**Hand-over after visit: air actuator for a wafer load port door**

The customer builds wafer load ports and wants a twin-cylinder air actuator to move the door inside the clean zone. Yearly volume: 400 units.

**Travel and load**
- Two strokes of 175 mm, adding to 350 mm between the rod ends. One end is anchored and the other moves the door. The actuator's body may travel.
- 10 kg along the rods, pushed or pulled, at 0.5 MPa. Everything holding air must stand 1.0 MPa.
- Door speed 300 mm/s with 10 kg. They also want each stroke rated at 1,000 mm/s for light loads.
- Soft stops at all four stroke ends, set by hand and locked.

**Room**
- Closed length over the rod ends: 420 mm at most. Width 85 mm, height 55 mm.
- The two lines of push may lie up to 35 mm apart.
- Mass: 1.5 kg at most.

**Clean zone**
- Air that leaks along the rods must not reach the room. The port has an exhaust duct for it.

**What it meets in the port**
- Slotted holders, already made. Each rod needs a 10 mm round head, 2 mm thick, with a groove behind it 1.5 mm wide and 8 mm in diameter.
- The port guides the door, holds the rod ends sideways and stops them turning.
- One 5/2 valve, with check valves that hold a hanging door.
- Three 4 mm hoses: extend, retract and exhaust. They move with the unit, so allow a 10 N pull on each.
- One keyed eight-way plug, 1.25 mm pitch, up to 20 N to pull out. The controller wants a 24 V DC signal at each end of each stroke.

---

**What the door asks of each cylinder**

1. The door weighs 10 × 9.81 = 98 N. The anchored cylinder may also carry the unit itself, up to 12 N more, and the pull of three hoses, 30 N, so I design for 140 N in either direction. For strength I take a stalled piston at 1.0 MPa.

2. **Bore 25 mm, rod 10 mm.** At 0.5 MPa this pushes 491 mm² × 0.5 = 245 N and pulls 412 × 0.5 = 206 N. The load is then 68% of the pull, which leaves force for friction and acceleration. A 20 mm bore with the same rod pulls 236 × 0.5 = 118 N, which is too little. A 32 mm bore with 2.5 mm walls is 37 mm wide and breaks the 35 mm limit between the lines of push.

**Getting 350 mm out of a 420 mm space**

3. **Side by side, pointing opposite ways.** Each body is 264.7 mm long, and each rod end stands 54 mm beyond its cover: 264.7 + 2 × 54 = 372.7 mm closed. The same bodies back to back in line would need 2 × 264.7 + 2 × 54 = 637 mm. Side by side but pointing the same way, the strokes would add only if one rod went in as the other came out, and the two rod ends would have to pass each other.

4. **Axes 31 mm apart.** The 30 mm tubes clear each other by 1 mm. The covers are 31 mm round with flats 29 mm apart, so they clear by 2 mm.

5. **Two end plates join the cylinders.** A single block with two bores would also work, but separate cylinders can be leak tested and replaced one at a time. The plates are 6 mm 6061. At 1.0 MPa they pass 491 N between the cylinders, about 245 N each. At the screw line this gives 245 × 7.25 / (20 × 6² / 6) = 15 MPa.

**The twist from the offset**

6. The two pushes form a couple, which the rod ends resist sideways. Fully open, the grooves are 719 mm apart, so the side force is 491 × 31 / 719 = 21 N. It acts 247 mm from the middle of the bush, and bush and wear ring are then only 35.6 mm apart. The wear ring carries 21.2 × 247 / 35.6 = 147 N, or 2 MPa on 25 × 3 mm. The bush carries 168 N, or 1.7 MPa on 10 × 10 mm. Closed, the side force is 491 × 31 / 367 = 41 N, but its short lever loads both less.

7. The rod is stainless 303, ground and hard chromed. Taken as a bare rod over the whole 719 mm, it buckles at π² × 193,000 × 475 / 719² = 1,750 N, 3.6 times the push. An 8 mm rod would reach only 740 N. Bending peaks at the 7.96 mm shank beside the shoulder: 147 × 27.1 / 49.5 = 80 MPa.

**Keeping rod leakage out of the room**

8. Each rod cover has two rod seals with a relief chamber between them. Air past the inner seal enters the chamber and leaves through an M5 port to the exhaust duct. The oiled bronze bush sits inboard of both seals.

**Stopping softly**

9. A 12 mm sleeve or nut on each side of the piston enters a lip seal near the end of the stroke. The trapped air must then pass a needle. Four turns of M2.5 × 0.45 take the needle from shut to fully open, and a lock nut holds it. At 300 mm/s the energy is 0.5 × 11.2 × 0.3² = 0.5 J. I estimate 1.2 J per cushion, still to be tested.

10. Nitrile bumpers take the parked force. A groove in the cover's face lets starting air past the seated bumper, onto the whole piston.

**Tubes and covers that line up**

11. The tubes are 30 × 3 mm 6063 stock, reamed to 25 mm, hard anodised and polished. The thinnest wall under pressure is 1.3 mm at the gasket seat: 1.0 × 13.7 / 1.3 = 10.5 MPa.

12. The covers screw in on M27 × 1, so the ports could end up at any angle. Both threads start from one datum flat on the tube. A graded shim under the head cover corrects the rest: 0.01 mm is 3.6 degrees.

**Air, signals and moving hoses**

13. Three Y unions join the extend, retract and relief ports. Two meter-out throttles set the speeds. The throttles and the relief outlet are screwed to a bracket, so the port's hoses never pull on a loose fitting. The long arm carries two of them: 10 × (48.5 + 33) / (18 × 1.5² / 6) = 121 MPa, against a yield of about 205 MPa for 304. Two screws, 10 mm apart, hold each fitting. With one, only friction would resist the twist of a 10 N sideways pull at the mouth, 10 × 16 = 160 N mm; two take it with 10 / 2 + 160 / 10 = 21 N on the more loaded screw.

14. A magnet on each piston trips two switches on the tube, one per end. Their four leads are tied along the bracket's lip and end in an eight-way connector, latched in a small post.

**Making it at 400 a year**

These volumes suit bar, tube and sheet without casting dies.
- End plates and post: milled 6061, anodised.
- Covers: turned and milled 6061, black anodised.
- Pistons, retainers, sleeves and cushion nuts: turned 6061.
- Rods, couplings and needles: turned 303.
- Needle guides, lock nuts and knobs: turned brass, nickel plated.
- Wear rings: turned acetal, slit.
- Bumpers: die cut from nitrile sheet.
- Bracket: 1.5 mm 304, laser cut and bent, with generous notches at the bends.
- Bought: bushes, seals, magnets, shims, switches and bands, fittings, air tube, connector, cable tie, rod nuts, washers and screws.

**Order of assembly**

1. Fit bushes, seals and needles to the covers. Each needle enters its guide from below, then the lock nut and knob go on.
2. Stack sleeve, bumper, retainer and piston on the rod. Tighten the cushion nut, with its own bumper, to 4 N m with thread locker. The sleeve bears on a narrow shoulder, so the torque matters.
3. Clamp the switch bands on the tube, screw in the rod cover, insert the rod, choose the shim and screw in the head cover. Leak test, then measure the length between the mounting faces.
4. Pair cylinders whose lengths agree within 0.1 mm, lay them head to tail and screw on both plates.
5. Fit the loaded bracket, then rod nuts, couplings, elbows and tubes. Tie the leads.
6. Set throttles, cushions and switches under load.

For service, the elbows, switches and needle settings are reached from above. To take out a cylinder, remove the air tubes, the switches, the bracket, its coupling and rod nut, the plate at its rod end and its four screws in the other plate.

**Check against the brief**

| Target | Verdict |
|---|---|
| 2 × 175 mm | Met: each rod travels 175.7 mm |
| 10 kg at 0.5 MPa | Met: 140 N, with unit and hoses, against 206 N pull |
| 1.0 MPa | To be tested: air load puts 10.5 MPa in the tube, 80 in the rod and 15 in the plates, against yields of about 210, 240 and 275, and the fittings are rated for it. The cushion nut's preload in the rod, and the bending of the plates over a length difference of up to 0.1 mm, must still be worked out and added before release, and covers and seals need a proof test |
| 300 mm/s with 10 kg | To be tested: the 4 mm lines should pass about 400 mm/s, less what the check valves on the cylinders cost |
| 1,000 mm/s rating | Missed as a unit: the cylinders are rated for it, the 4 mm lines are not. The cushions would also limit it to 2.4 kg, the unit's own moving mass included. The lines would have to pass 1,000 / 400 = 2.5 times the air, so before release I need the customer's answer: can the port take hoses wider than 4 mm, which would mean wider tubes and fittings on the unit too, and room for them, or will a lower rating do? |
| Soft stops, set and locked | Fitted at all four ends; energy to be tested |
| Hanging door held | Missed with a torn hose: the port's check valves hold the door only while the hoses are whole |
| 420 mm closed | Met: 372.7 mm |
| 85 × 55 mm | To be checked: about 76 × 47.5 mm now, but the check valves on the cylinders still need room |
| Lines of push 35 mm apart | Met: 31 mm |
| 1.5 kg | About 1.2 kg estimated; to be weighed |
| Rod leakage ducted | Provided; particle count to be tested |
| Holder heads | Met: 10 mm head, 2 mm thick, 8 × 1.5 mm groove |
| Three 4 mm hoses, 10 N each | Met by calculation: all three end at fittings with two screws each, and a sideways pull puts 21 N on the more loaded one, 21 / 5 = 4 MPa in its M3 thread; the long arm sees 121 MPa of its 205 |
| Plug and four 24 V signals | Signals met: eight pins, two per switch, in a keyed connector of 1.25 mm pitch. Unplugging to be tested: the 20 N pulls on the connector's two latches |

**Trade-offs I accept**

- One valve feeds both cylinders, so the less loaded rod moves first.
- There is no brake.
- The Y unions hang on their own tubes.
- The bracket leaves a spanner little swing at the near left needle, even with its edge bent outward.
- Length tolerances and shims could leave the two cylinders 0.4 mm different at worst, which the plates would have to take up. Cylinders are therefore paired by measured length, to within 0.1 mm, and a replacement is chosen the same way.

**To change before release**

A hanging door relies on the port's check valves, and if a hose is torn off between them and the unit, it sinks with only a throttle to slow it. These valves must move onto each cylinder port whose air carries the door, with a hand release, since air trapped by a set left in the port could hold them open; the customer's consent, a test with a hose pulled off under load, and the room and speed they cost are still open. The model doesn't yet have these valves on the cylinders or their hand release, and its lines are still 4 mm.

design.py (build123d, millimetres) builds the pieces and their assembly, and ends with product, the parts list, where each made piece names the folder of its shop programs. Its other words: bodies: what moves as one, the first standing still; joins: how the copies of a body hold; joints: a tree, each at 0 in the pose drawn; after: joints that move first; holds_by: the pair that keeps a setting, or hand, or load; flexible: thin and springy; stops: copies that meet at the end of a range; cables: drawn only; order: each copy with the way it comes from, and how far; show: about six seconds of the product at work; tube: a soft hose that may be pinched shut; part_of: the larger machine; in_place: wound, tied or threaded where it sits; yearly: how many are made in a year; spec: the ratings, loads, sizes and flows of such a product; drives: what moves each axis; tools: tool points with their payload; tolerances: datums, sizes and fits that matter, by piece. Part 1 of 2:

FILE: design.py
"""Twin-cylinder cleanroom air actuator: two 25 x 175 cylinders, head to tail between two end plates."""
from math import cos, radians, sin, sqrt, tan

from build123d import *


# ---- Cylinder. Its z runs from the rod cover's mounting face to the head; y is up, x points to the valley.
BORE, STROKE = 25, 175
OVERSTROKE = 0.7  # the middle of the stroke's tolerance, 0 to +1.4
TRAVEL = STROKE + OVERSTROKE
BODY_D, BODY_FLATS = 31, 29
PITCH = 31  # between the two cylinders
EDGE, THREAD_LEAD_IN = 0.3, 0.2  # broken edges and lead-ins; countersinks beyond a small thread's diameter
BOLT_SQUARE, PILOT_D, PILOT_H, PILOT_PLAY = 16.5, 14, 2, 0.08  # mounting face of 25 mm round cylinders
BOLT_THREAD, BOLT_TAP, BOLT_DRILL = 5, 8, 9.4
ROD_COVER_L, HEAD_COVER_L, COVER_CHAMFER = 32, 19, 0.5
TUBE_D = 30  # stock tube; leaves room for the switch bands
CREST_PLAY = 0.06  # outside threads are turned so far under their size, class 6g
LENGTH_TOLERANCE = 0.05  # each way, on the tube and both covers: the two cylinders seat between the same plates
BORE_RA = 0.4  # polished for the piston seal

# Both threads of a tube start at the same angle from its datum flat, which lines the ports up within 15 degrees.
# A shim under the head cover, graded in steps of 0.01 (3.6 degrees), takes up the rest: both covers seat tight and in line
DATUM_DEPTH, DATUM_L = 0.5, 12
SHIM_BORE, SHIM_T = 27.5, 0.2

# Spigot of both covers and its seat in the tube
SPIGOT_L, SPIGOT_THREAD, SPIGOT_PITCH, SPIGOT_THREAD_END, SPIGOT_CHAMFER, SPIGOT_LAND = 10, 27, 1, 9, 0.7, 1.5
GASKET_CORD, GASKET_GROOVE_W, GASKET_SEAT_D, GASKET_SEAT_L = 1.5, 2.15, 27.4, 4
TUBE_THREAD_L, TUBE_CORE_L, TUBE_LEAD_L = 9.5, 10.5, 0.9
SPIGOT_THREAD_Z = SPIGOT_LAND + GASKET_GROOVE_W

# Bores of the covers
CHAMBER_D, CHAMBER_CHAMFER, HEAD_FLOOR = 12.6, 0.5, 7.5
CUSHION_GROOVE_D, CUSHION_GROOVE_W, CUSHION_LAND = 15.5, 2.65, 1.5
START_GROOVE_R, START_GROOVE_DEPTH = 1.5, 0.7  # lets air past the seated bumper, onto the whole piston
ROD_WAY_D, ROD_GROOVE_D, ROD_GROOVE_W, ROD_GROOVES_Z = 10.4, 14, 3.15, (2, 11)
RELIEF_D, RELIEF_CHAMBER_Z = 12, 6.85
BUSH_D, BUSH_L, BUSH_Z, BUSH_PRESS = 12, 10, 15, 0.04  # H7 seat of a sintered bush; the pressing mandrel sizes its bore to 10 H7

# Ports: M5 x 0.8, the standard seat of miniature air fittings
PORT_THREAD, PORT_R = 5, 14.5  # the spot faces lie this far from the axis
PORT_LEAN, ROD_PORT_Z, HEAD_PORT_Z, RELIEF_PORT_Z = 10, 27, 10, 9
SPOT_D, PORT_TAP, PORT_DRILL, PORT_WAY_D, RELIEF_WAY_D = 8.5, 4.7, 6, 2.5, 1.5

# Cushion needle. Its z runs outward from the spot face on the cover.
NEEDLE_LEAN, ROD_NEEDLE_Z, HEAD_NEEDLE_Z = 30, 27, 14
GUIDE_AF, GUIDE_H, LOCK_NUT_H = 6, 4.8, 1.8
KNOB_D, KNOB_H, KNOB_Z, KNURL_COUNT, KNURL_DEPTH = 5.8, 4.6, 8, 28, 0.15
STEM_D, STEM_PITCH = 2.5, 0.45
GUIDE_THREAD, GUIDE_PITCH, GUIDE_DEPTH, GUIDE_RELIEF_D, GUIDE_RELIEF_W = 5, 0.5, 3.2, 4.3, 1.1
GUIDE_CORD, GUIDE_SEAT_D = 0.6, 5.2  # an O-ring in the thread's relief seals the guide
GUIDE_MOUTH_D, GUIDE_MOUTH_ANGLE = GUIDE_RELIEF_D + 2 * GUIDE_CORD, 60  # the countersink that leads this O-ring into its seat
GUIDE_BORE, GUIDE_BORE_TOP = 3, 1.8
SEAT_TAP, SEAT_DEPTH, SEAT_D, BYPASS_D, BYPASS_R = 4, 6, 1.2, 1.8, 9.6
NEEDLE_TURNS, NEEDLE_TAPER, TIP_D, SHANK_D = 2, 15, 0.7, 1.9  # set half open
LAND_PLAY, LAND_L, NEEDLE_GROOVE_D, NEEDLE_GROOVE_W, NEEDLE_CORD = 0.08, 3.1, 1.7, 1.1, 0.8
STEM_RELIEF_W, KNOB_BORE, KNOB_PRESS = 1.1, 1.8, 0.04  # the knob sits on a straight knurl
NEEDLE_LIFT = NEEDLE_TURNS * STEM_PITCH
LAND_TOP = GUIDE_BORE_TOP - NEEDLE_LIFT
NEEDLE_GROOVE_Z = LAND_TOP - (LAND_L + NEEDLE_GROOVE_W) / 2

# Piston, from its rod side: retainer, magnet, seal, wear ring
PISTON_D, PISTON_L, PISTON_BORE, PISTON_LAND = 24.6, 13, 8, 1.2
RETAINER_T, MAGNET_D, MAGNET_BORE, MAGNET_T, MAGNET_PLAY = 2, 24, 16, 3, 0.2
HUB_L = MAGNET_T + MAGNET_PLAY  # the nut clamps through the hub, not through the magnet
PISTON_GROOVE_W, SEAL_GROOVE_D, WEAR_GROOVE_D = 3.15, 19, 22
WEAR_RING_W, WEAR_RING_PLAY, WEAR_RING_SLIT = 3, 0.1, 1.5
ROD_ORING_CORD, ROD_ORING_SEAT_D, ROD_ORING_SEAT_L = 1, 9.6, 1.3
BUMPER_D, BUMPER_T, BUMPER_NECK_D, BUMPER_STRETCH = 23, 1.5, 10.5, 0.3  # bears under 1 MPa, parked at 0.5 MPa
SLEEVE_D, SLEEVE_L, SLEEVE_NOSE_D, SLEEVE_NOSE_L = 12, 15, 11, 2  # sleeve and nut cushion the last 9 mm
KEY_AF, KEY_DEPTH, KEY_PILOT_D, KEY_PILOT_DEPTH = 8.1, 4, 8.2, 5  # socket in the nut's nose for an 8 mm hexagon key
BUMPER_BORE = BUMPER_NECK_D - BUMPER_STRETCH
SEAL_GROOVE_Z = HUB_L + PISTON_LAND
WEAR_GROOVE_Z = PISTON_L - PISTON_LAND - PISTON_GROOVE_W
STACK_L = 2 * BUMPER_T + RETAINER_T + PISTON_L

TUBE_L = 2 * SPIGOT_L + TRAVEL + STACK_L - SHIM_T
BODY_L = ROD_COVER_L + TUBE_L + SHIM_T + HEAD_COVER_L
STACK_Z = ROD_COVER_L + SPIGOT_L + TRAVEL  # retracted
PISTON_Z = STACK_Z + BUMPER_T + RETAINER_T
SLEEVE_Z = STACK_Z + BUMPER_T - SLEEVE_L

# Piston rod, from its outer end: M10 x 1.25 rod end of ISO 4395
ROD_D, ROD_OUT, ROD_PITCH = 10, 40, 1.25
ROD_PLAY, ROD_THREAD_L, ROD_RELIEF_D, ROD_RELIEF_W = 0.08, 24.5, 8.2, 2  # the play takes the chrome too
ROD_AF, ROD_FLAT_Z, ROD_FLAT_L, ROD_CHAMFER, SEAL_RAMP = 8, 29, 5.5, 0.9, 1.5
SHANK_PLAY, TAIL_PITCH, TAIL_CHAMFER, TAIL_RELIEF_D, TAIL_RELIEF_W = 0.04, 1, 0.6, 6.6, 2
TAIL_L = SLEEVE_L - KEY_PILOT_DEPTH
ROD_SHOULDER = ROD_OUT + SLEEVE_Z
ROD_TAIL = ROD_OUT + PISTON_Z + PISTON_L
TAIL_RELIEF_Z = ROD_TAIL - 0.5  # begins inside the piston, so that the nut draws tight
ROD_L = ROD_TAIL + TAIL_L
ROD_NUT_AF, ROD_NUT_H, ROD_NUT_OUT = 17, 6, 16  # JIS B 1181 thin nut

# Coupling, from the face that meets the nut
COUPLING_D, COUPLING_L, COUPLING_AF, COUPLING_FLAT_L, COUPLING_TURN = 16, 25, 14, 6, 45
HEAD_D, COLLAR_L, NECK_D, NECK_W, HEAD_L, HEAD_CHAMFER, CENTRE_D = 10, 3.5, 8, 1.5, 7, 0.5, 1.8
COUPLING_TAP, COUPLING_DRILL = 20, 22

# ---- End plates
PLATE_W, PLATE_H, PLATE_T, PLATE_CORNER, BOLT_HOLE_D = 62, 31, 6, 6, 5.5
EDGE_THREAD, EDGE_TAP, EDGE_DRILL = 4, 6.6, 7.7  # for the bracket's screws
AXIS_Z = PLATE_H / 2
LENGTH = BODY_L + 2 * PLATE_T
PLATES_Y = (PLATE_T / 2, LENGTH - PLATE_T / 2)
WASHERS = {4: (4.1, 7, 1.2), 5: (5.1, 9.2, 1.3)}  # spring washers, DIN 7980 and JIS B 1251: bore, outside, thickness
CAP_HEADS = {3: (5.5, 2.5), 4: (7, 3), 5: (8.5, 4)}  # ISO 4762: head, key
TAP_DRILLS = {2.5: 2.05, 3: 2.5, 4: 3.3, 5: 4.2, 8: 7, 10: 8.8}

# ---- Bracket, from the near plate's upper left corner
SHEET, BEND_R, LEG_H, OVERHANG = 1.5, 1.5, 31, 1
TAB_W, TAB_L, TAB_R, BRACKET_HOLE_D = 21, 10, 2, 4.8
BEND_DEPTH = 4.5  # the flanges' bends begin within this of the top edge
GUARD_Y, GUARD_L, GUARD_H, GUARD_FLARE = 14, 16, 6, 20  # the edge beside the near needle leans out, clear of a spanner on the lock nut
NOTCH_DEPTH, NOTCH_R = 7.5, 1  # bend reliefs, and the spanner's way to the far lock nut
LIP_Y, LIP_L, LIP_W = 38, 190, 7  # stiffens the leg between the needles and carries the leads
SHELF_Y, SHELF_L, SHELF_W = 62, 24, 10
ARM_L, LONG_ARM_Y, LONG_ARM_W, SHORT_ARM_Y, SHORT_ARM_W = 18, 110, 57, 146, 19  # they carry the host's three air connections
TIE_Y, TIE_DROP, TIE_HOLE_D, TIE_W, TIE_T, TIE_HEAD = 92, 6, 4, 2.5, 1, 4.5
POST_L = 16
POST_W, POST_H, POST_THREAD, POST_SCREW_Z, POST_CHAMFER = 6, 15, 4, 11.3, 1.2
PLUG_W, PLUG_H = 8, 6.4
PANEL_W, PANEL_H, PANEL_T, WINDOW_W, WINDOW_H, WINDOW_R = 9, PLUG_H, 2, 6.8, 4.4, 1  # the connector latches in this wing of the post
PLUG_TAIL, LATCH_L, LATCH_W, LATCH_T, LATCH_BARB, PLUG_PLAY = 2, 8, 3, 0.5, 0.4, 0.1

# ---- Switches on bands; each holder has the round groove (C-slot) of 4 mm cylinder switches
BAND_W, BAND_T, BAND_EAR_H, BAND_EAR_T, BAND_NUT_T, BAND_GAP, BAND_SCREW_H = 8, 0.3, 9.6, 1.2, 2, 0.8, 6.8
HOLDER_W, HOLDER_H, HOLDER_L = 6, 4.6, 16
SLOT_D, SLOT_MOUTH, SLOT_FLOOR = 4.2, 3, 0.6
SWITCH_D, SWITCH_NECK, SWITCH_L, SWITCH_SENSE, SWITCH_SCREW, LEAD_D = 4, 2.8, 22, 6, 14, 2.2
SWITCH_Y = SLOT_FLOOR + SLOT_D / 2 + (sqrt(SLOT_D ** 2 - SLOT_MOUTH ** 2) - sqrt(SWITCH_D ** 2 - SLOT_MOUTH ** 2)) / 2  # jacked against the lips
MAGNET_Z = PISTON_Z + MAGNET_T / 2

# ---- Fittings for 4 x 2.5 tube
HOSE_D, HOSE_BORE = 4, 2.5
ELBOW_CUBE, STUD_AF, STUD_H, STUD_THREAD_L, PORT_GASKET_T = 7, 7, 3, 3.4, 0.4
BARB_L, BARB_D = 5.5, 3
FITTING_D, BUTTON_D, BUTTON_L, SOCKET_L, UNION_L, INLINE_L = 9, 8, 2.5, 10, 30, 32
THROTTLE_BOSS, THROTTLE_NUT_H, THROTTLE_KNOB_Z, THROTTLE_KNOB_H = 6.5, 2.5, 3, 4
MOUNT_THREAD, MOUNT_T, MOUNT_GRIP, MOUNT_OFFSET, MOUNT_EDGE = 3, 10, 6.5, 6.5, 4  # mounting block of the inline fittings
THROTTLE_HOLES, OUTLET_HOLES = (-5, 5), (-5, 5)  # along the fitting, from its middle; two screws keep a hose from turning it
# Where the fixed fittings lie: across from the middle of the unit, and along it
EXTEND_INLET, RETRACT_INLET, RELIEF_OUTLET = (-14, SHORT_ARM_Y + ARM_L / 2), (24.5, LONG_ARM_Y + ARM_L / 2), (9, LONG_ARM_Y + ARM_L / 2)
MOUNT_HOLES = [(x - MOUNT_OFFSET, y + along) for (x, y), holes in
               ((EXTEND_INLET, THROTTLE_HOLES), (RETRACT_INLET, THROTTLE_HOLES), (RELIEF_OUTLET, OUTLET_HOLES)) for along in holes]
ELBOW_Z = PORT_GASKET_T + ELBOW_CUBE / 2

ON_END = (Align.CENTER, Align.CENTER, Align.MIN)


def half_section(points):
    """A closed outline of (radius, z), to be revolved about Z."""
    with BuildSketch(Plane.XZ) as section:
        Polygon(*points, align=None)
    return section.sketch


def ring_section(bore, outside, length, edge=0):
    with BuildSketch(Plane.XZ) as section:
        with Locations((bore / 2, 0)):
            Rectangle((outside - bore) / 2, length, align=Align.MIN)
        if edge:
            chamfer(section.vertices(), edge)
    return section.sketch


def hexagon(across_flats, z=0):
    with BuildSketch(Plane.XY.offset(z)) as section:
        RegularPolygon(across_flats / 2, 6, major_radius=False)
    return section.sketch


def crown_section(across_flats, z0, z1):
    """The 30 degree chamfers on a hexagon's corners."""
    flat, reach = across_flats / 2, across_flats * 0.1
    drop = reach * tan(radians(30))
    return half_section([(0, z0), (flat, z0), (flat + reach, z0 + drop), (flat + reach, z1 - drop), (flat, z1), (0, z1)])


def knurl_section(diameter, count, depth, z):
    with BuildSketch(Plane.XY.offset(z)) as grooves:
        with PolarLocations(diameter / 2, count):
            Polygon((-depth, 0), (depth, -2 * depth), (depth, 2 * depth), align=None)
    return grooves.sketch


def point_length(diameter, angle=118):
    return diameter / 2 / tan(radians(angle / 2))


def drilled(*steps, angle=180, lead_in=0):
    """A stepped hole down from z = 0; each step is (diameter, depth)."""
    points, top = [(0, 0), *([(steps[0][0] / 2 + lead_in, 0)] if lead_in else [])], lead_in
    for diameter, depth in steps:
        points += [(diameter / 2, -top), (diameter / 2, -depth)]
        top = depth
    with BuildPart() as hole:
        revolve(half_section([*points, (0, -top - point_length(diameter, angle))]), Axis.Z)
    return hole.part


def radial(lean, z):
    """A seat on a cover: z points outward, leaning from the top toward +x; x runs along the cylinder."""
    out = Vector(sin(radians(lean)), cos(radians(lean)), 0)
    return Location(Plane(origin=out * PORT_R + Vector(0, 0, z), x_dir=(0, 0, 1), z_dir=out))


RELIEF_SEAT = radial(0, RELIEF_PORT_Z)
ROD_PORT_SEAT, ROD_NEEDLE_SEAT = radial(PORT_LEAN, ROD_PORT_Z), radial(-NEEDLE_LEAN, ROD_NEEDLE_Z)
HEAD_PORT_SEAT, HEAD_NEEDLE_SEAT = radial(-PORT_LEAN, HEAD_PORT_Z), radial(NEEDLE_LEAN, HEAD_NEEDLE_Z)
WAY_DEPTH = PORT_R - ROD_D / 2  # cross holes run out into the chambers


# ======== Made pieces

def make_end_plate():
    edge_hole = drilled((EDGE_THREAD, EDGE_TAP), (TAP_DRILLS[EDGE_THREAD], EDGE_DRILL), lead_in=THREAD_LEAD_IN)
    with BuildPart() as plate:
        with BuildSketch() as outline:
            Rectangle(PLATE_W, PLATE_H)
            chamfer(outline.vertices(), PLATE_CORNER)
            with GridLocations(PITCH, 0, 2, 1):
                Circle(PILOT_D / 2, mode=Mode.SUBTRACT)
        extrude(amount=PLATE_T / 2, both=True)
        chamfer(plate.edges().group_by(Axis.Z)[0] + plate.edges().group_by(Axis.Z)[-1], EDGE)
        with GridLocations(PITCH, 0, 2, 1), GridLocations(BOLT_SQUARE, BOLT_SQUARE, 2, 2):
            Hole(BOLT_HOLE_D / 2)
        with Locations(Location((-PITCH / 2, PLATE_H / 2, 0), (-90, 0, 0)), Location((-PLATE_W / 2, 0, 0), (0, -90, 0))):
            add(edge_hole, mode=Mode.SUBTRACT)
    return plate.part


TABS_Y = (-OVERHANG, LENGTH + OVERHANG - TAB_L)
FLANGES = (*((y, TAB_L, TAB_W) for y in TABS_Y), (LIP_Y, LIP_L, LIP_W))  # start, length, reach
ARMS = ((LONG_ARM_Y, ARM_L, LONG_ARM_W), (SHORT_ARM_Y, ARM_L, SHORT_ARM_W))  # they reach on from the lip
NOTCHES = ((TABS_Y[0] + TAB_L, GUARD_Y), (GUARD_Y + GUARD_L, LIP_Y), (LIP_Y + LIP_L, TABS_Y[1]))  # from, to


def bent_section(y, *corners):
    """A strip of the bracket seen along y, by the corners of its middle line."""
    with BuildSketch(Plane.XZ.offset(-y)) as section:
        with BuildLine():
            FilletPolyline(*corners, radius=BEND_R + SHEET / 2)
        trace(line_width=SHEET)
    return section.sketch


def flange_section(y, reach, lug=0):
    """Bent over the plates, and for the shelf bent up again."""
    ends = [(reach + SHEET / 2, SHEET / 2), (reach + SHEET / 2, SHEET + lug)] if lug else [(reach, SHEET / 2)]
    return bent_section(y, (-SHEET / 2, SHEET - BEND_DEPTH), (-SHEET / 2, SHEET / 2), *ends)


def guard_section():
    knee, flare = SHEET - GUARD_H, radians(GUARD_FLARE)
    return bent_section(GUARD_Y, (-SHEET / 2, SHEET - NOTCH_DEPTH), (-SHEET / 2, knee), (-SHEET / 2 - GUARD_H * sin(flare), knee + GUARD_H * cos(flare)))


def leg_outline():
    """The bracket's leg with its notches: x runs along the cylinders, y up."""
    with BuildSketch() as leg:
        with Locations((LENGTH / 2, SHEET)):
            Rectangle(LENGTH + 2 * OVERHANG, LEG_H, align=(Align.CENTER, Align.MAX))
        fillet(leg.vertices().group_by(Axis.Y)[0], TAB_R)
        for start, end in NOTCHES:
            with Locations(((start + end) / 2, SHEET)):
                RectangleRounded(end - start, 2 * NOTCH_DEPTH, NOTCH_R, mode=Mode.SUBTRACT)
    return leg.sketch


def make_bracket():
    outline = leg_outline()
    with BuildPart() as bracket:
        with BuildSketch(Plane.YZ):
            add(outline)
            for y, length, depth in (*((y, length, BEND_DEPTH) for y, length, _ in FLANGES), (GUARD_Y, GUARD_L, NOTCH_DEPTH - NOTCH_R)):
                with Locations((y, SHEET)):
                    Rectangle(length, depth, align=(Align.MIN, Align.MAX), mode=Mode.SUBTRACT)
            with Locations(*[(y, -AXIS_Z) for y in PLATES_Y]):
                Circle(BRACKET_HOLE_D / 2, mode=Mode.SUBTRACT)
            with Locations((TIE_Y, -TIE_DROP)):
                Circle(TIE_HOLE_D / 2, mode=Mode.SUBTRACT)
        extrude(amount=-SHEET)
        extrude(guard_section(), GUARD_L, dir=(0, 1, 0))
        for y, length, reach in (*FLANGES, *ARMS):
            extrude(flange_section(y, reach), length, dir=(0, 1, 0))
        extrude(flange_section(SHELF_Y, SHELF_W, POST_H), SHELF_L, dir=(0, 1, 0))
        fillet(bracket.edges().filter_by(Axis.Z).filter_by_position(Axis.X, SHORT_ARM_W - 1, LONG_ARM_W + 1), TAB_R)
        with Locations(*[((PLATE_W - PITCH) / 2, y, SHEET) for y in PLATES_Y]):
            Hole(BRACKET_HOLE_D / 2, SHEET)
        with Locations(*[(PLATE_W / 2 + x, y, SHEET) for x, y in MOUNT_HOLES]):
            Hole(MOUNT_THREAD / 2, SHEET)
        with Locations(Location((SHELF_W + SHEET, SHELF_Y + POST_L / 2, SHEET + POST_SCREW_Z), (0, 90, 0))):
            Hole(BRACKET_HOLE_D / 2, SHEET)
    return bracket.part


def make_post():
    """Lies as it is milled: x along the cylinders, y up, z toward the bracket's lug."""
    with BuildPart() as post:
        Box(POST_L, POST_H, POST_W, align=(Align.MIN, Align.MIN, Align.MAX))
        chamfer(post.edges().filter_by(Axis.X).group_by(Axis.Z)[-1].sort_by(Axis.Y)[0], POST_CHAMFER)  # clears the lug's bend
        with Locations((POST_L / 2, POST_SCREW_Z)):
            Hole(POST_THREAD / 2)
        with BuildSketch(Plane.YZ.offset(POST_L)):
            with Locations((0, -POST_W)):
                Rectangle(PANEL_H, PANEL_W, align=(Align.MIN, Align.MAX))
            with Locations((PLUG_H / 2, -POST_W - PLUG_W / 2)):
                RectangleRounded(WINDOW_H, WINDOW_W, WINDOW_R, mode=Mode.SUBTRACT)
        extrude(amount=-PANEL_T)
    return post.part


TUBE_MOUTH = [(GASKET_SEAT_D / 2 + EDGE, 0), (GASKET_SEAT_D / 2, 2 * EDGE), (GASKET_SEAT_D / 2, GASKET_SEAT_L),
              (SPIGOT_THREAD / 2, GASKET_SEAT_L), (SPIGOT_THREAD / 2, TUBE_THREAD_L),
              ((SPIGOT_THREAD - SPIGOT_PITCH) / 2, TUBE_THREAD_L), ((SPIGOT_THREAD - SPIGOT_PITCH) / 2, TUBE_CORE_L),
              (BORE / 2, TUBE_CORE_L + TUBE_LEAD_L)]


def make_tube():
    mouth = half_section([(0, 0), *TUBE_MOUTH, (0, TUBE_MOUTH[-1][1])])
    with BuildPart() as tube:
        revolve(ring_section(BORE, TUBE_D, TUBE_L), Axis.Z)
        revolve(mouth, Axis.Z, mode=Mode.SUBTRACT)
        revolve(mirror(mouth, Plane.XY.offset(TUBE_L / 2), mode=Mode.PRIVATE), Axis.Z, mode=Mode.SUBTRACT)
        with Locations((0, -TUBE_D / 2, TUBE_L / 2)):
            Box(TUBE_D, 2 * DATUM_DEPTH, DATUM_L, mode=Mode.SUBTRACT)
    return tube.part


def cover_outline(length):
    """Pilot, body, centring land, gasket groove, thread and nose of either cover."""
    pilot, body, land, thread, nose = (PILOT_D - PILOT_PLAY) / 2, BODY_D / 2, (GASKET_SEAT_D - PILOT_PLAY) / 2, (SPIGOT_THREAD - CREST_PLAY) / 2, BORE / 2
    return [(pilot - EDGE, -PILOT_H), (pilot, EDGE - PILOT_H), (pilot, 0), (body - COVER_CHAMFER, 0), (body, COVER_CHAMFER),
            (body, length - EDGE), (body - EDGE, length), (land, length), (land, length + SPIGOT_LAND),
            (BORE / 2, length + SPIGOT_LAND), (BORE / 2, length + SPIGOT_THREAD_Z),
            (thread, length + SPIGOT_THREAD_Z), (thread, length + SPIGOT_THREAD_END - SPIGOT_CHAMFER), (thread - SPIGOT_CHAMFER, length + SPIGOT_THREAD_END),
            (nose, length + SPIGOT_THREAD_END), (nose, length + SPIGOT_L - EDGE), (nose - EDGE, length + SPIGOT_L)]


def cushion_groove_z(length):
    return length + SPIGOT_L - CUSHION_LAND - CUSHION_GROOVE_W


def cover(length, floor, port_seat, needle_seat):
    """What both covers share: the outside, the port chamber, the mounting holes, the port and the needle seat."""
    face = length + SPIGOT_L
    bolt_hole = drilled((BOLT_THREAD, BOLT_TAP), (TAP_DRILLS[BOLT_THREAD], BOLT_DRILL), angle=118, lead_in=THREAD_LEAD_IN)
    port = drilled((PORT_THREAD, PORT_TAP), (TAP_DRILLS[PORT_THREAD], PORT_DRILL), (PORT_WAY_D, WAY_DEPTH))
    seat = drilled((GUIDE_SEAT_D, GUIDE_RELIEF_W), (GUIDE_THREAD, SEAT_TAP), (GUIDE_THREAD - GUIDE_PITCH, SEAT_DEPTH), (SEAT_D, WAY_DEPTH))
    bypass = needle_seat * Pos(0, 0, BYPASS_R - PORT_R)
    with BuildPart() as body:
        revolve(half_section([(0, -PILOT_H), *cover_outline(length), (CHAMBER_D / 2 + CHAMBER_CHAMFER, face),
                              (CHAMBER_D / 2, face - CHAMBER_CHAMFER), (CHAMBER_D / 2, floor), (0, floor)]), Axis.Z)
        Box(BODY_FLATS, 2 * BODY_D, 3 * face, mode=Mode.INTERSECT)
        with Locations((0, 0, cushion_groove_z(length))):
            Cylinder(CUSHION_GROOVE_D / 2, CUSHION_GROOVE_W, align=ON_END, mode=Mode.SUBTRACT)
        with GridLocations(BOLT_SQUARE, BOLT_SQUARE, 2, 2):
            add(bolt_hole, rotation=(180, 0, 0), mode=Mode.SUBTRACT)
        for place, hole in ((port_seat, port), (needle_seat, seat)):
            with Locations(place):
                Cylinder(SPOT_D / 2, 2, align=ON_END, mode=Mode.SUBTRACT)
                add(hole, mode=Mode.SUBTRACT)
        with Locations(needle_seat):
            CounterSinkHole(GUIDE_SEAT_D / 2, GUIDE_MOUTH_D / 2, GUIDE_RELIEF_W, GUIDE_MOUTH_ANGLE)
        with Locations(bypass.position):
            Cylinder(BYPASS_D / 2, face, align=ON_END, mode=Mode.SUBTRACT)
        with BuildSketch(Plane(origin=(0, 0, face + START_GROOVE_R - START_GROOVE_DEPTH), x_dir=(0, 0, 1), z_dir=Plane(needle_seat).z_dir)):
            Circle(START_GROOVE_R)
        extrude(amount=BODY_D / 2, mode=Mode.SUBTRACT)
    return body.part


def make_head_cover():
    return cover(HEAD_COVER_L, HEAD_FLOOR, HEAD_PORT_SEAT, HEAD_NEEDLE_SEAT)


ROD_COVER_WAY = [(ROD_WAY_D / 2 + EDGE, -PILOT_H), (ROD_WAY_D / 2, EDGE - PILOT_H), (ROD_WAY_D / 2, BUSH_Z), (BUSH_D / 2, BUSH_Z),
                 (BUSH_D / 2, BUSH_Z + BUSH_L - CHAMBER_CHAMFER), (CHAMBER_D / 2, BUSH_Z + BUSH_L)]


def make_rod_cover():
    blank = cover(ROD_COVER_L, BUSH_Z + BUSH_L, ROD_PORT_SEAT, ROD_NEEDLE_SEAT)
    relief_port = drilled((PORT_THREAD, PORT_TAP), (TAP_DRILLS[PORT_THREAD], PORT_DRILL), (RELIEF_WAY_D, WAY_DEPTH))
    with BuildPart() as body:
        add(blank)
        revolve(half_section([(0, -PILOT_H), *ROD_COVER_WAY, (0, BUSH_Z + BUSH_L)]), Axis.Z, mode=Mode.SUBTRACT)
        with Locations(*[(0, 0, z) for z in ROD_GROOVES_Z]):
            Cylinder(ROD_GROOVE_D / 2, ROD_GROOVE_W, align=ON_END, mode=Mode.SUBTRACT)
        with Locations((0, 0, RELIEF_CHAMBER_Z)):
            Cylinder(RELIEF_D / 2, ROD_GROOVE_W, align=ON_END, mode=Mode.SUBTRACT)
        with Locations(RELIEF_SEAT):
            Cylinder(SPOT_D / 2, 2, align=ON_END, mode=Mode.SUBTRACT)
            add(relief_port, mode=Mode.SUBTRACT)
    return body.part


ROD_R, SHANK_R = (ROD_D - ROD_PLAY) / 2, (PISTON_BORE - SHANK_PLAY) / 2
END_R, TAIL_R = (ROD_D - CREST_PLAY) / 2, (PISTON_BORE - CREST_PLAY) / 2  # under the chromed rod and the shank: the crests pass clear through bush and piston
ROD_END = [(END_R - ROD_CHAMFER, 0), (END_R, ROD_CHAMFER), (END_R, ROD_THREAD_L), (ROD_RELIEF_D / 2, ROD_THREAD_L),
           (ROD_RELIEF_D / 2, ROD_THREAD_L + ROD_RELIEF_W), (ROD_R, ROD_THREAD_L + ROD_RELIEF_W + SEAL_RAMP)]
ROD_SHANK = [(ROD_R, ROD_SHOULDER), (SHANK_R, ROD_SHOULDER), (SHANK_R, TAIL_RELIEF_Z - SEAL_RAMP), (TAIL_RELIEF_D / 2, TAIL_RELIEF_Z),
             (TAIL_RELIEF_D / 2, TAIL_RELIEF_Z + TAIL_RELIEF_W), (TAIL_R, TAIL_RELIEF_Z + TAIL_RELIEF_W),
             (TAIL_R, ROD_L - TAIL_CHAMFER), (TAIL_R - TAIL_CHAMFER, ROD_L)]


def spanner_flats(across_flats, z):
    """What a mill takes off two opposite sides, from z up."""
    with BuildSketch(Plane.XY.offset(z)) as cuts:
        with GridLocations(0, 2 * across_flats, 1, 2):
            Rectangle(2 * across_flats, across_flats)
    return cuts.sketch


def make_piston_rod():
    with BuildPart() as rod:
        revolve(half_section([(0, 0), *ROD_END, *ROD_SHANK, (0, ROD_L)]), Axis.Z)
        extrude(spanner_flats(ROD_AF, ROD_FLAT_Z), ROD_FLAT_L, mode=Mode.SUBTRACT)
    return rod.part


HUB_R = (MAGNET_BORE - MAGNET_PLAY) / 2
PISTON_OUTSIDE = [(HUB_R - EDGE, 0), (HUB_R, EDGE), (HUB_R, HUB_L), (PISTON_D / 2 - EDGE, HUB_L), (PISTON_D / 2, HUB_L + EDGE),
                  (PISTON_D / 2, PISTON_L - EDGE), (PISTON_D / 2 - EDGE, PISTON_L)]
PISTON_INSIDE = [(PISTON_BORE / 2 + EDGE, PISTON_L), (PISTON_BORE / 2, PISTON_L - EDGE), (PISTON_BORE / 2, ROD_ORING_SEAT_L),
                 (ROD_ORING_SEAT_D / 2, ROD_ORING_SEAT_L), (ROD_ORING_SEAT_D / 2, EDGE), (ROD_ORING_SEAT_D / 2 + EDGE / 2, 0)]
PISTON_GROOVES = ((SEAL_GROOVE_D, SEAL_GROOVE_Z), (WEAR_GROOVE_D, WEAR_GROOVE_Z))


def make_piston():
    with BuildPart() as piston:
        revolve(half_section([*PISTON_OUTSIDE, *PISTON_INSIDE]), Axis.Z)
        for diameter, z in PISTON_GROOVES:
            revolve(Pos(0, 0, z) * ring_section(diameter, BORE, PISTON_GROOVE_W), Axis.Z, mode=Mode.SUBTRACT)
    return piston.part


def make_magnet_retainer():
    with BuildPart() as retainer:
        revolve(ring_section(PISTON_BORE, MAGNET_D, RETAINER_T, EDGE), Axis.Z)
    return retainer.part


# From the unbroken nose that opens the cushion seal to the neck that holds the bumper
SLEEVE_OUTSIDE = [(SLEEVE_NOSE_D / 2, 0), (SLEEVE_D / 2, SLEEVE_NOSE_L), (SLEEVE_D / 2, SLEEVE_L - BUMPER_T),
                  (BUMPER_NECK_D / 2, SLEEVE_L - BUMPER_T), (BUMPER_NECK_D / 2, SLEEVE_L)]


def make_cushion_sleeve():
    r = PISTON_BORE / 2
    with BuildPart() as sleeve:
        revolve(half_section([*SLEEVE_OUTSIDE, (r + EDGE, SLEEVE_L), (r, SLEEVE_L - EDGE), (r, EDGE), (r + EDGE, 0)]), Axis.Z)
    return sleeve.part


def make_cushion_nut():
    r, pilot = PISTON_BORE / 2, drilled((KEY_PILOT_D, KEY_PILOT_DEPTH), lead_in=EDGE)
    with BuildPart() as nut:
        revolve(half_section([*SLEEVE_OUTSIDE, (r + EDGE, SLEEVE_L), (r, SLEEVE_L - EDGE), (r, 0)]), Axis.Z)
        add(pilot, rotation=(180, 0, 0), mode=Mode.SUBTRACT)
        extrude(hexagon(KEY_AF), KEY_DEPTH, mode=Mode.SUBTRACT)
    return nut.part


def make_wear_ring():
    with BuildPart() as ring:
        revolve(ring_section(WEAR_GROOVE_D, BORE - WEAR_RING_PLAY, WEAR_RING_W), Axis.Z)
        Box(WEAR_RING_SLIT, BORE, WEAR_RING_W, align=(Align.CENTER, Align.MIN, Align.MIN), mode=Mode.SUBTRACT)
    return ring.part


def make_bumper():
    """Drawn free; it is stretched onto its neck."""
    with BuildPart() as bumper:
        revolve(ring_section(BUMPER_BORE, BUMPER_D, BUMPER_T), Axis.Z)
    return bumper.part


TAPER = tan(radians(NEEDLE_TAPER))
TIP_Z = NEEDLE_LIFT - SEAT_DEPTH - (SEAT_D - TIP_D) / 2 / TAPER
LAND_R, PIN_R, NEEDLE_TOP = (GUIDE_BORE - LAND_PLAY) / 2, (KNOB_BORE + KNOB_PRESS) / 2, KNOB_Z + KNOB_H
NEEDLE_POINT = [(TIP_D / 2, TIP_Z), (SHANK_D / 2, TIP_Z + (SHANK_D - TIP_D) / 2 / TAPER), (SHANK_D / 2, LAND_TOP - LAND_L),
                (LAND_R, LAND_TOP - LAND_L), (LAND_R, LAND_TOP)]
NEEDLE_STEM = [(SHANK_D / 2, LAND_TOP), (SHANK_D / 2, LAND_TOP + STEM_RELIEF_W), (STEM_D / 2, LAND_TOP + STEM_RELIEF_W),
               (STEM_D / 2, KNOB_Z), (PIN_R, KNOB_Z), (PIN_R, NEEDLE_TOP - EDGE), (PIN_R - EDGE, NEEDLE_TOP)]


def make_needle():
    with BuildPart() as needle:
        revolve(half_section([(0, TIP_Z), *NEEDLE_POINT, *NEEDLE_STEM, (0, NEEDLE_TOP)]), Axis.Z)
        revolve(Pos(0, 0, NEEDLE_GROOVE_Z) * ring_section(NEEDLE_GROOVE_D, GUIDE_BORE, NEEDLE_GROOVE_W), Axis.Z, mode=Mode.SUBTRACT)
    return needle.part


GUIDE_NOSE = [(GUIDE_THREAD / 2 - EDGE, -GUIDE_DEPTH), (GUIDE_THREAD / 2, EDGE - GUIDE_DEPTH), (GUIDE_THREAD / 2, -GUIDE_RELIEF_W),
              (GUIDE_RELIEF_D / 2, -GUIDE_RELIEF_W), (GUIDE_RELIEF_D / 2, 0)]


def make_needle_guide():
    bore = drilled((GUIDE_BORE, GUIDE_DEPTH + GUIDE_BORE_TOP), (STEM_D, GUIDE_DEPTH + GUIDE_H), lead_in=THREAD_LEAD_IN)
    with BuildPart() as guide:
        extrude(hexagon(GUIDE_AF), GUIDE_H)
        revolve(crown_section(GUIDE_AF, 0, GUIDE_H), Axis.Z, mode=Mode.INTERSECT)
        revolve(half_section([(0, -GUIDE_DEPTH), *GUIDE_NOSE, (0, 0)]), Axis.Z)
        with Locations((0, 0, -GUIDE_DEPTH)):
            add(bore, rotation=(180, 0, 0), mode=Mode.SUBTRACT)
    return guide.part


def hex_nut(across_flats, height, thread):
    with BuildPart() as nut:
        extrude(hexagon(across_flats), height)
        revolve(crown_section(across_flats, 0, height), Axis.Z, mode=Mode.INTERSECT)
        Hole(thread / 2)
    return nut.part


def make_needle_lock_nut():
    return hex_nut(GUIDE_AF, LOCK_NUT_H, STEM_D)


def make_needle_knob():
    with BuildPart() as knob:
        Cylinder(KNOB_D / 2, KNOB_H, align=ON_END)
        chamfer(knob.edges().filter_by(GeomType.CIRCLE), EDGE)
        extrude(knurl_section(KNOB_D, KNURL_COUNT, KNURL_DEPTH, 0), KNOB_H, mode=Mode.SUBTRACT)
        with Locations(Rot(180, 0, 0)):
            CounterSinkHole(KNOB_BORE / 2, KNOB_BORE / 2 + EDGE, counter_sink_angle=90)
    return knob.part


COUPLING_END = COUPLING_L + HEAD_L
COUPLING_OUTSIDE = [(COUPLING_D / 2 - EDGE, 0), (COUPLING_D / 2, EDGE), (COUPLING_D / 2, COUPLING_L - EDGE), (COUPLING_D / 2 - EDGE, COUPLING_L),
                    (HEAD_D / 2 + EDGE, COUPLING_L), (HEAD_D / 2, COUPLING_L + EDGE),
                    (HEAD_D / 2, COUPLING_END - HEAD_CHAMFER), (HEAD_D / 2 - HEAD_CHAMFER, COUPLING_END)]


def make_coupling():
    thread = drilled((ROD_D, COUPLING_TAP), (TAP_DRILLS[ROD_D], COUPLING_DRILL), angle=140, lead_in=EDGE)
    with BuildPart() as coupling:
        revolve(half_section([(0, 0), *COUPLING_OUTSIDE, (CENTRE_D / 2, COUPLING_END), (0, COUPLING_END - point_length(CENTRE_D, 120))]), Axis.Z)
        revolve(Pos(0, 0, COUPLING_L + COLLAR_L) * ring_section(NECK_D, COUPLING_D, NECK_W), Axis.Z, mode=Mode.SUBTRACT)
        extrude(spanner_flats(COUPLING_AF, 0), COUPLING_FLAT_L, mode=Mode.SUBTRACT)
        add(thread, rotation=(180, 0, 0), mode=Mode.SUBTRACT)
    return coupling.part


# ======== Bought pieces

def cap_screw(size, length):
    head, key = CAP_HEADS[size]
    pilot = drilled((key * 0.95, size * 0.55), angle=140, lead_in=key * 0.12)  # the socket's countersunk mouth and coned floor
    with BuildPart() as screw:
        Cylinder(head / 2, size, align=ON_END)
        fillet(screw.edges().sort_by(Axis.Z)[-1], size / 10)
        if size > MOUNT_THREAD:
            extrude(knurl_section(head, 36, 0.08, size / 10), size * 0.75, mode=Mode.SUBTRACT)
        extrude(hexagon(key, size * 0.45), size, mode=Mode.SUBTRACT)
        with Locations((0, 0, size)):
            add(pilot, mode=Mode.SUBTRACT)
        Cylinder(size / 2, length, rotation=(180, 0, 0), align=ON_END)
        chamfer(screw.edges().sort_by(Axis.Z)[0], size * 0.12)
    return screw.part


def make_cover_screw():
    return cap_screw(BOLT_THREAD, 14)


def make_bracket_screw():
    return cap_screw(EDGE_THREAD, 8)


def make_fitting_screw():
    return cap_screw(MOUNT_THREAD, 8)


def make_band_screw():
    """ISO 7380 M3 x 10."""
    with BuildPart() as screw:
        with BuildSketch(Plane.XZ):
            with BuildLine():
                Polyline((1.4, 1.65), (0, 1.65), (0, -10), (1.15, -10), (1.5, -9.65), (1.5, 0), (2.85, 0), (2.85, 0.35))
                RadiusArc((1.4, 1.65), (2.85, 0.35), 3)
            make_face()
        revolve(axis=Axis.Z)
        extrude(hexagon(2, 0.6), 2, mode=Mode.SUBTRACT)
    return screw.part


def make_switch_screw():
    with BuildPart() as screw:
        Cylinder(1, 4, rotation=(180, 0, 0), align=ON_END)
        chamfer(screw.edges().sort_by(Axis.Z)[0], 0.24)
        extrude(hexagon(0.9), -1.5, mode=Mode.SUBTRACT)
    return screw.part


def spring_washer(size):
    bore, outside, thickness = WASHERS[size]
    with BuildPart() as washer:
        revolve(ring_section(bore, outside, thickness, 0.15), Axis.Z)
        Box(outside, 0.4, thickness, align=(Align.MIN, Align.CENTER, Align.MIN), mode=Mode.SUBTRACT)
    return washer.part


def make_cover_washer():
    return spring_washer(BOLT_THREAD)


def make_bracket_washer():
    return spring_washer(EDGE_THREAD)


def make_rod_nut():
    return hex_nut(ROD_NUT_AF, ROD_NUT_H, ROD_D)


def make_rod_bush():
    with BuildPart() as bush:
        revolve(ring_section(ROD_D, BUSH_D + BUSH_PRESS, BUSH_L, EDGE), Axis.Z)
    return bush.part


def make_timing_shim():
    with BuildPart() as shim:
        revolve(ring_section(SHIM_BORE, TUBE_D, SHIM_T), Axis.Z)
    return shim.part


def o_ring(bore, cord):
    with BuildPart() as ring:
        Torus((bore + cord) / 2, cord / 2)
    return ring.part


def make_tube_gasket():
    return o_ring(BORE, GASKET_CORD)


def make_piston_o_ring():
    return o_ring(PISTON_BORE, ROD_ORING_CORD)


def make_needle_o_ring():
    return o_ring(NEEDLE_GROOVE_D, NEEDLE_CORD)


def make_guide_o_ring():
    return o_ring(GUIDE_RELIEF_D, GUIDE_CORD)


def lip_seal(shaft, groove, width):
    """A U-cup, drawn free: its heel is on z = 0, and its lips spread into shaft and groove."""
    inner, outer = shaft / 2, groove / 2
    with BuildPart() as seal:
        revolve(half_section([(inner + 0.15, 0), (outer - 0.05, 0), (outer + 0.1, width - 0.4), (outer - 0.1, width), (outer - 0.5, width),
                              (outer - 0.75, width / 2), (inner + 0.8, width / 2), (inner + 0.45, width), (inner, width), (inner - 0.22, width - 0.4)]), Axis.Z)
    return seal.part


def make_rod_seal():
    return lip_seal(ROD_D, ROD_GROOVE_D, ROD_GROOVE_W - 0.35)


def make_cushion_seal():
    return lip_seal(SLEEVE_D, CUSHION_GROOVE_D, CUSHION_GROOVE_W - 0.35)


def make_piston_seal():
    """Double acting, drawn free."""
    with BuildPart() as seal:
        with BuildSketch(Plane.XZ):
            with Locations(((SEAL_GROOVE_D + BORE + 0.4) / 4, 0)):
                RectangleRounded((BORE - SEAL_GROOVE_D) / 2 + 0.5, PISTON_GROOVE_W - 0.75, 1)
        revolve(axis=Axis.Z)
    return seal.part


def make_magnet_ring():
    with BuildPart() as magnet:
        revolve(ring_section(MAGNET_BORE, MAGNET_D, MAGNET_T, 0.2), Axis.Z)
    return magnet.part


def make_port_gasket():
    with BuildPart() as gasket:
        revolve(Pos(0, 0, -0.05) * ring_section(PORT_THREAD, ELBOW_CUBE, PORT_GASKET_T + 0.1), Axis.Z)  # drawn free
    return gasket.part


def make_elbow_body():
    """A ball with six flats, centred on the stud; the barb points along x."""
    root, tip = ELBOW_CUBE / 2, ELBOW_CUBE / 2 + BARB_L
    with BuildPart() as body:
        Sphere(ELBOW_CUBE * 0.7)
        Box(ELBOW_CUBE, ELBOW_CUBE, ELBOW_CUBE, mode=Mode.INTERSECT)
        with BuildSketch():
            Polygon((root, 0), (root, HOSE_BORE / 2), (tip - 2.5, HOSE_BORE / 2), (tip - 2.5, BARB_D / 2), (tip, HOSE_BORE / 2 - 0.1), (tip, 0), align=None)
        revolve(axis=Axis.X)
        Hole(PORT_THREAD / 2)
        Cylinder(0.9, tip, rotation=(0, 90, 0), align=ON_END, mode=Mode.SUBTRACT)
    return body.part


def make_elbow_stud():
    head_z = 2 * ELBOW_Z
    with BuildPart() as stud:
        extrude(hexagon(STUD_AF, head_z), STUD_H)
        revolve(crown_section(STUD_AF, head_z, head_z + STUD_H), Axis.Z, mode=Mode.INTERSECT)
        with Locations(Rot(0, 0, 150) * Pos(STUD_AF / 2, 0, head_z + STUD_H)):
            Box(1.2, 1.1, 2.8, mode=Mode.SUBTRACT)  # notch in the head
        revolve(half_section([(0.9, -STUD_THREAD_L), (2.1, -STUD_THREAD_L), (2.5, 0.4 - STUD_THREAD_L), (2.5, ELBOW_Z - 1.5), (1.7, ELBOW_Z - 1.5),
                              (1.7, ELBOW_Z + 1.5), (2.5, ELBOW_Z + 1.5), (2.5, head_z), (0, head_z), (0, ELBOW_Z + 1.5), (0.9, ELBOW_Z + 1.2)]), Axis.Z)
        with Locations((0, 0, ELBOW_Z)):
            Cylinder(0.8, 5, rotation=(0, 90, 0), mode=Mode.SUBTRACT)
    return stud.part


def push_in_socket():
    """A one-touch socket for 4 mm tube with its release button; the mouth is on z = 0."""
    with BuildPart() as socket:
        Cylinder(BUTTON_D / 2, BUTTON_L - 1, align=ON_END)
        fillet(socket.edges().sort_by(Axis.Z)[0], 0.8)
        Cylinder(BUTTON_D / 2 - 1, BUTTON_L, align=ON_END)
        revolve(half_section([(0, BUTTON_L), (FITTING_D / 2 - 0.5, BUTTON_L), (FITTING_D / 2, BUTTON_L + 0.5), (FITTING_D / 2, SOCKET_L + 2), (0, SOCKET_L + 2)]), Axis.Z)
        revolve(half_section([(0, 0), (HOSE_D / 2 + 0.5, 0), (HOSE_D / 2, 0.8), (HOSE_D / 2, SOCKET_L - 3), (HOSE_D / 2 - 0.2, SOCKET_L - 2),
                              (HOSE_D / 2, SOCKET_L - 1), (HOSE_D / 2, SOCKET_L), (HOSE_BORE / 2, SOCKET_L), (HOSE_BORE / 2, SOCKET_L + 2), (0, SOCKET_L + 2)]),
                Axis.Z, mode=Mode.SUBTRACT)
    return socket.part


TWIN_PITCH = FITTING_D + 0.2
TWIN_MOUTHS = [Pos(side * TWIN_PITCH / 2, 0, UNION_L) * Rot(180, 0, 0) for side in (-1, 1)]
FAR_MOUTH = Pos(0, 0, INLINE_L) * Rot(180, 0, 0)


def make_y_union():
    socket, fork, twin = push_in_socket(), SOCKET_L + 2, UNION_L - SOCKET_L - 2
    with BuildPart() as union:
        for width, depth, mode in ((FITTING_D, FITTING_D, Mode.ADD), (HOSE_BORE, HOSE_BORE, Mode.SUBTRACT)):
            with BuildSketch(Plane.XY.offset(fork)):
                SlotOverall(width + 0.2, depth)
            with BuildSketch(Plane.XY.offset(twin)):
                SlotOverall(width + TWIN_PITCH, depth)
            loft(mode=mode)
        with Locations((0, 0, twin)):
            Box(TWIN_PITCH - HOSE_D - 2, FITTING_D / 2, SOCKET_L - BUTTON_L, align=ON_END)
        with Locations(Location(), *TWIN_MOUTHS):
            add(socket)
    return union.part


def inline_body(holes, faces=(-1,)):
    """Two sockets in line, on a flat block with mounting holes that are counterbored from these faces along y; -y is up."""
    socket = push_in_socket()
    with BuildPart() as body:
        with BuildSketch(Plane.XZ):
            with Locations((FITTING_D / 2 + 0.2, INLINE_L / 2)):
                RectangleRounded(FITTING_D / 2 + 0.2 + MOUNT_OFFSET + MOUNT_EDGE, 2 * (max(holes) + MOUNT_EDGE), 2, align=(Align.MAX, Align.CENTER))
        extrude(amount=MOUNT_T / 2, both=True)
        Cylinder(HOSE_D / 2 + 1, INLINE_L, align=ON_END, mode=Mode.SUBTRACT)
        with Locations(Location(), FAR_MOUTH):
            add(socket)
        with Locations((0, 0, INLINE_L / 2)):
            Cylinder(FITTING_D / 2, INLINE_L - 2 * SOCKET_L - 4)
            Cylinder(HOSE_BORE / 2, INLINE_L, mode=Mode.SUBTRACT)
        with Locations(*[Location((-MOUNT_OFFSET, face * MOUNT_T / 2, INLINE_L / 2 + along), (-90 * face, 0, 0)) for along in holes for face in faces]):
            CounterBoreHole(MOUNT_THREAD / 2 + 0.1, MOUNT_THREAD, MOUNT_T - MOUNT_GRIP)
    return body.part


def make_relief_outlet():
    return inline_body(OUTLET_HOLES)


def make_throttle_body():
    """It meters the air that enters by its first mouth, at z = 0; a check seal lets air from the far mouth pass freely.
    The needle's boss points along x, and the block mounts on either face."""
    blank = inline_body(THROTTLE_HOLES, faces=(-1, 1))
    with BuildPart() as body:
        add(blank)
        with BuildSketch(Plane.YZ.offset(HOSE_D)):
            with Locations((0, INLINE_L / 2)):
                Circle(FITTING_D / 2)
        extrude(amount=THROTTLE_BOSS - HOSE_D)
    return body.part


def make_throttle_knob():
    with BuildPart() as knob:
        extrude(hexagon(STUD_AF), THROTTLE_NUT_H)
        Cylinder(1.5, THROTTLE_KNOB_Z, align=ON_END)
        with Locations((0, 0, THROTTLE_KNOB_Z)):
            Cylinder(KNOB_D / 2, THROTTLE_KNOB_H, align=ON_END)
        extrude(knurl_section(KNOB_D, KNURL_COUNT, KNURL_DEPTH, THROTTLE_KNOB_Z), THROTTLE_KNOB_H, mode=Mode.SUBTRACT)
    return knob.part


BAND_EARS = ((-HOLDER_W / 2 - BAND_GAP - BAND_EAR_T, BAND_EAR_T), (HOLDER_W / 2, BAND_NUT_T))  # x and thickness; the second is tapped
BAND_SCREW_SEAT = Location((BAND_EARS[0][0], BAND_SCREW_H, 0), (0, -90, 0))
SWITCH_SCREW_SEAT = Location((0, HOLDER_H, SWITCH_SCREW), (-90, 0, 0))

def make_switch_band():
    """y = 0 is the top of the tube; the screw draws the ears together across the gap."""
    with BuildPart() as band:
        with BuildSketch():
            with Locations((0, -TUBE_D / 2)):
                Circle(TUBE_D / 2 + BAND_T)
            with Locations((-HOLDER_W / 2 - BAND_GAP, 0)):
                Rectangle(HOLDER_W + BAND_GAP, BAND_EAR_H, align=(Align.MIN, Align.CENTER), mode=Mode.SUBTRACT)
            for x, thickness in BAND_EARS:
                with Locations((x, BAND_EAR_H)):
                    Rectangle(thickness, BAND_EAR_H + 2, align=(Align.MIN, Align.MAX))
            with Locations((0, -TUBE_D / 2)):
                Circle(TUBE_D / 2, mode=Mode.SUBTRACT)
        extrude(amount=BAND_W / 2, both=True)
        fillet(band.edges().filter_by(Axis.X).group_by(Axis.Y)[-1], 2)
        with Locations(BAND_SCREW_SEAT):
            CounterBoreHole(MOUNT_THREAD / 2, MOUNT_THREAD / 2 + 0.1, BAND_EAR_T + BAND_GAP)
    return band.part


def make_switch_holder():
    """In the switch's coordinates; the band's screw passes through its bridge and holds it down on the tube."""
    with BuildPart() as holder:
        with Locations((0, -1, SWITCH_SENSE - BAND_W / 2)):
            Box(HOLDER_W, HOLDER_H + 1, HOLDER_L, align=(Align.CENTER, Align.MIN, Align.MIN))
            Box(HOLDER_W, BAND_EAR_H + 1, BAND_W, align=(Align.CENTER, Align.MIN, Align.MIN))
        fillet(holder.edges().filter_by(Axis.X).group_by(Axis.Y)[-1], 2)
        with BuildSketch():
            with Locations((0, -TUBE_D / 2)):
                Circle(TUBE_D / 2)
            with Locations((0, SLOT_FLOOR + SLOT_D / 2)):
                Circle(SLOT_D / 2)
                Rectangle(SLOT_MOUTH, SLOT_D / 2 + 0.1, align=(Align.CENTER, Align.MIN))
        extrude(amount=SWITCH_L, mode=Mode.SUBTRACT)
        with Locations(Pos(0, 0, SWITCH_SENSE) * BAND_SCREW_SEAT):
            Hole(MOUNT_THREAD / 2 + 0.1)
    return holder.part


def make_switch():
    """y = 0 is the top of the tube, z = 0 its tip; its set screw lifts it against the holder's lips."""
    with BuildPart() as switch:
        with BuildSketch():
            with Locations((0, SWITCH_Y)):
                Circle(SWITCH_D / 2)
                Rectangle(SWITCH_NECK, SWITCH_D, align=(Align.CENTER, Align.MIN))
            with Locations((0, HOLDER_H)):
                Rectangle(SWITCH_D, SWITCH_D, align=(Align.CENTER, Align.MIN), mode=Mode.SUBTRACT)
        extrude(amount=SWITCH_L)
        with Locations(SWITCH_SCREW_SEAT):
            Hole(1)
    return switch.part


def make_connector():
    """In the post's directions; the keyed socket opens toward -x. Its shoulder meets the post's wing, and two latches catch behind it."""
    shoulder, end, back = POST_L - PANEL_T, POST_L + PLUG_TAIL, (WINDOW_H - PLUG_PLAY) / 2
    core, catch = back - LATCH_T - LATCH_BARB, POST_L + PLUG_PLAY
    with BuildPart() as plug:
        Box(shoulder, PLUG_H, PLUG_W, align=Align.MIN)
        fillet(plug.edges().filter_by(Axis.X), 0.6)
        with BuildSketch(Plane.YZ):
            with Locations((PLUG_H / 2, PLUG_W / 2)):
                Rectangle(PLUG_H - 1.6, PLUG_W - 1.6)
                with Locations((PLUG_H / 2 - 1, 0)):
                    Rectangle(1, 1.2, mode=Mode.SUBTRACT)
                with GridLocations(1.25, 1.25, 2, 4):
                    Rectangle(0.4, 0.4, mode=Mode.SUBTRACT)
        extrude(amount=4, mode=Mode.SUBTRACT)
        with Locations((end, PLUG_H / 2, PLUG_W / 2)):
            Box(LATCH_L, WINDOW_H + 0.4, LATCH_W + 1, align=(Align.MAX, Align.CENTER, Align.CENTER), mode=Mode.SUBTRACT)
            Box(LATCH_L, 2 * core, WINDOW_W - 2 * PLUG_PLAY, align=(Align.MAX, Align.CENTER, Align.CENTER))
        latch = [(end - LATCH_L, back - LATCH_T), (end, back - LATCH_T), (end, back - PLUG_PLAY), (catch, back + LATCH_BARB), (catch, back), (end - LATCH_L, back)]
        for side in (1, -1):
            with BuildSketch(Plane.XY.offset(PLUG_W / 2)):
                Polygon(*[(x, PLUG_H / 2 + side * y) for x, y in latch], align=None)
            extrude(amount=LATCH_W / 2, both=True)
    return plug.part


LEAD_PITCH = LEAD_D + 0.1
BUNDLE_X, BUNDLE_Z = 1.75, SHEET + LEAD_PITCH  # the middle of the four leads, from the bracket's corner


def make_cable_tie():
    """Drawn tight: through the bracket's leg, round its lip and over the four leads."""
    under, over = TIE_T + 0.5 - TIE_DROP, BUNDLE_Z + LEAD_PITCH
    loop = [(-SHEET, under), (0, under), (LIP_W, 0), (LIP_W, SHEET), (BUNDLE_X + 1.9, over), (BUNDLE_X - 2.1, over), (-SHEET, 0)]
    back = Vector(loop[4]) - Vector(loop[3])
    with BuildPart() as tie:
        with BuildSketch(Plane.XZ):
            Polygon(*loop, align=None)
            offset(amount=TIE_T)
            Polygon(*loop, align=None, mode=Mode.SUBTRACT)
        extrude(amount=TIE_W / 2, both=True)
        with BuildSketch(Plane.XZ):
            with Locations(Location(Vector(loop[3]) + back / 2, (0, 0, Vector(1, 0).get_angle(back)))):
                RectangleRounded(TIE_HEAD, 3, 0.5, align=(Align.CENTER, Align.MAX))
        extrude(amount=TIE_HEAD / 2, both=True)
    return tie.part


# ======== Places in the product: x across, y away from the near plate, z up

# 1 is the right cylinder with its rod at the near end; 2 is the left one, turned end for end
CYLINDERS = [Location(Plane(origin=(PITCH / 2, PLATE_T, AXIS_Z), x_dir=(-1, 0, 0), z_dir=(0, 1, 0))),
             Location(Plane(origin=(-PITCH / 2, PLATE_T + BODY_L, AXIS_Z), x_dir=(1, 0, 0), z_dir=(0, -1, 0)))]
TURNED = Rot(0, 180, 0)


def on_both(*places):
    return [cylinder * place for cylinder in CYLINDERS for place in places]


def at(z):
    return Pos(0, 0, z)


HEAD_END = at(BODY_L) * TURNED
COVER_ENDS = ((Location(), ROD_COVER_L), (HEAD_END, HEAD_COVER_L))
NEEDLES = on_both(ROD_NEEDLE_SEAT, HEAD_END * HEAD_NEEDLE_SEAT)
PORTS = on_both(RELIEF_SEAT, ROD_PORT_SEAT, HEAD_END * HEAD_PORT_SEAT)
SWIVELS = (45, 15, -20, 45, 15, -35)  # each barb is turned toward the valley
ELBOWS = [port * at(ELBOW_Z) * Rot(0, 0, swivel) for port, swivel in zip(PORTS, SWIVELS)]
TUBE_TOP = Pos(0, TUBE_D / 2, 0)
BANDS = on_both(TUBE_TOP * at(MAGNET_Z - TRAVEL), TUBE_TOP * at(MAGNET_Z))
SWITCHES = [band * turn * at(-SWITCH_SENSE) for band, turn in zip(BANDS, (Location(), TURNED) * 2)]  # each tip points to its cover
COUPLINGS = on_both(at(-ROD_NUT_OUT - ROD_NUT_H) * TURNED * Rot(0, 0, COUPLING_TURN))
BOLT_SEATS = [Pos(side * PITCH / 2 + x, y, AXIS_Z + z) * Rot(turn, 0, 0) * Rot(0, 0, -90)
              for y, turn in ((0, 90), (LENGTH, -90)) for side in (1, -1)
              for z in (BOLT_SQUARE / 2, -BOLT_SQUARE / 2) for x in (-BOLT_SQUARE / 2, BOLT_SQUARE / 2)]
BRACKET = Pos(-PLATE_W / 2, 0, PLATE_H)
POST = BRACKET * Location(Plane(origin=(SHELF_W, SHELF_Y, SHEET), x_dir=(0, 1, 0), z_dir=(1, 0, 0)))
CONNECTOR = POST * at(-POST_W - PLUG_W)
BRACKET_SEATS = [*(Pos(-PITCH / 2, y, PLATE_H + SHEET) * Rot(0, 0, -70) for y in PLATES_Y),
                 *(Pos(-PLATE_W / 2 - SHEET, y, AXIS_Z) * Rot(0, -90, 0) * Rot(0, 0, 90) for y in PLATES_Y),
                 POST * Pos(POST_L / 2, POST_SCREW_Z, SHEET)]
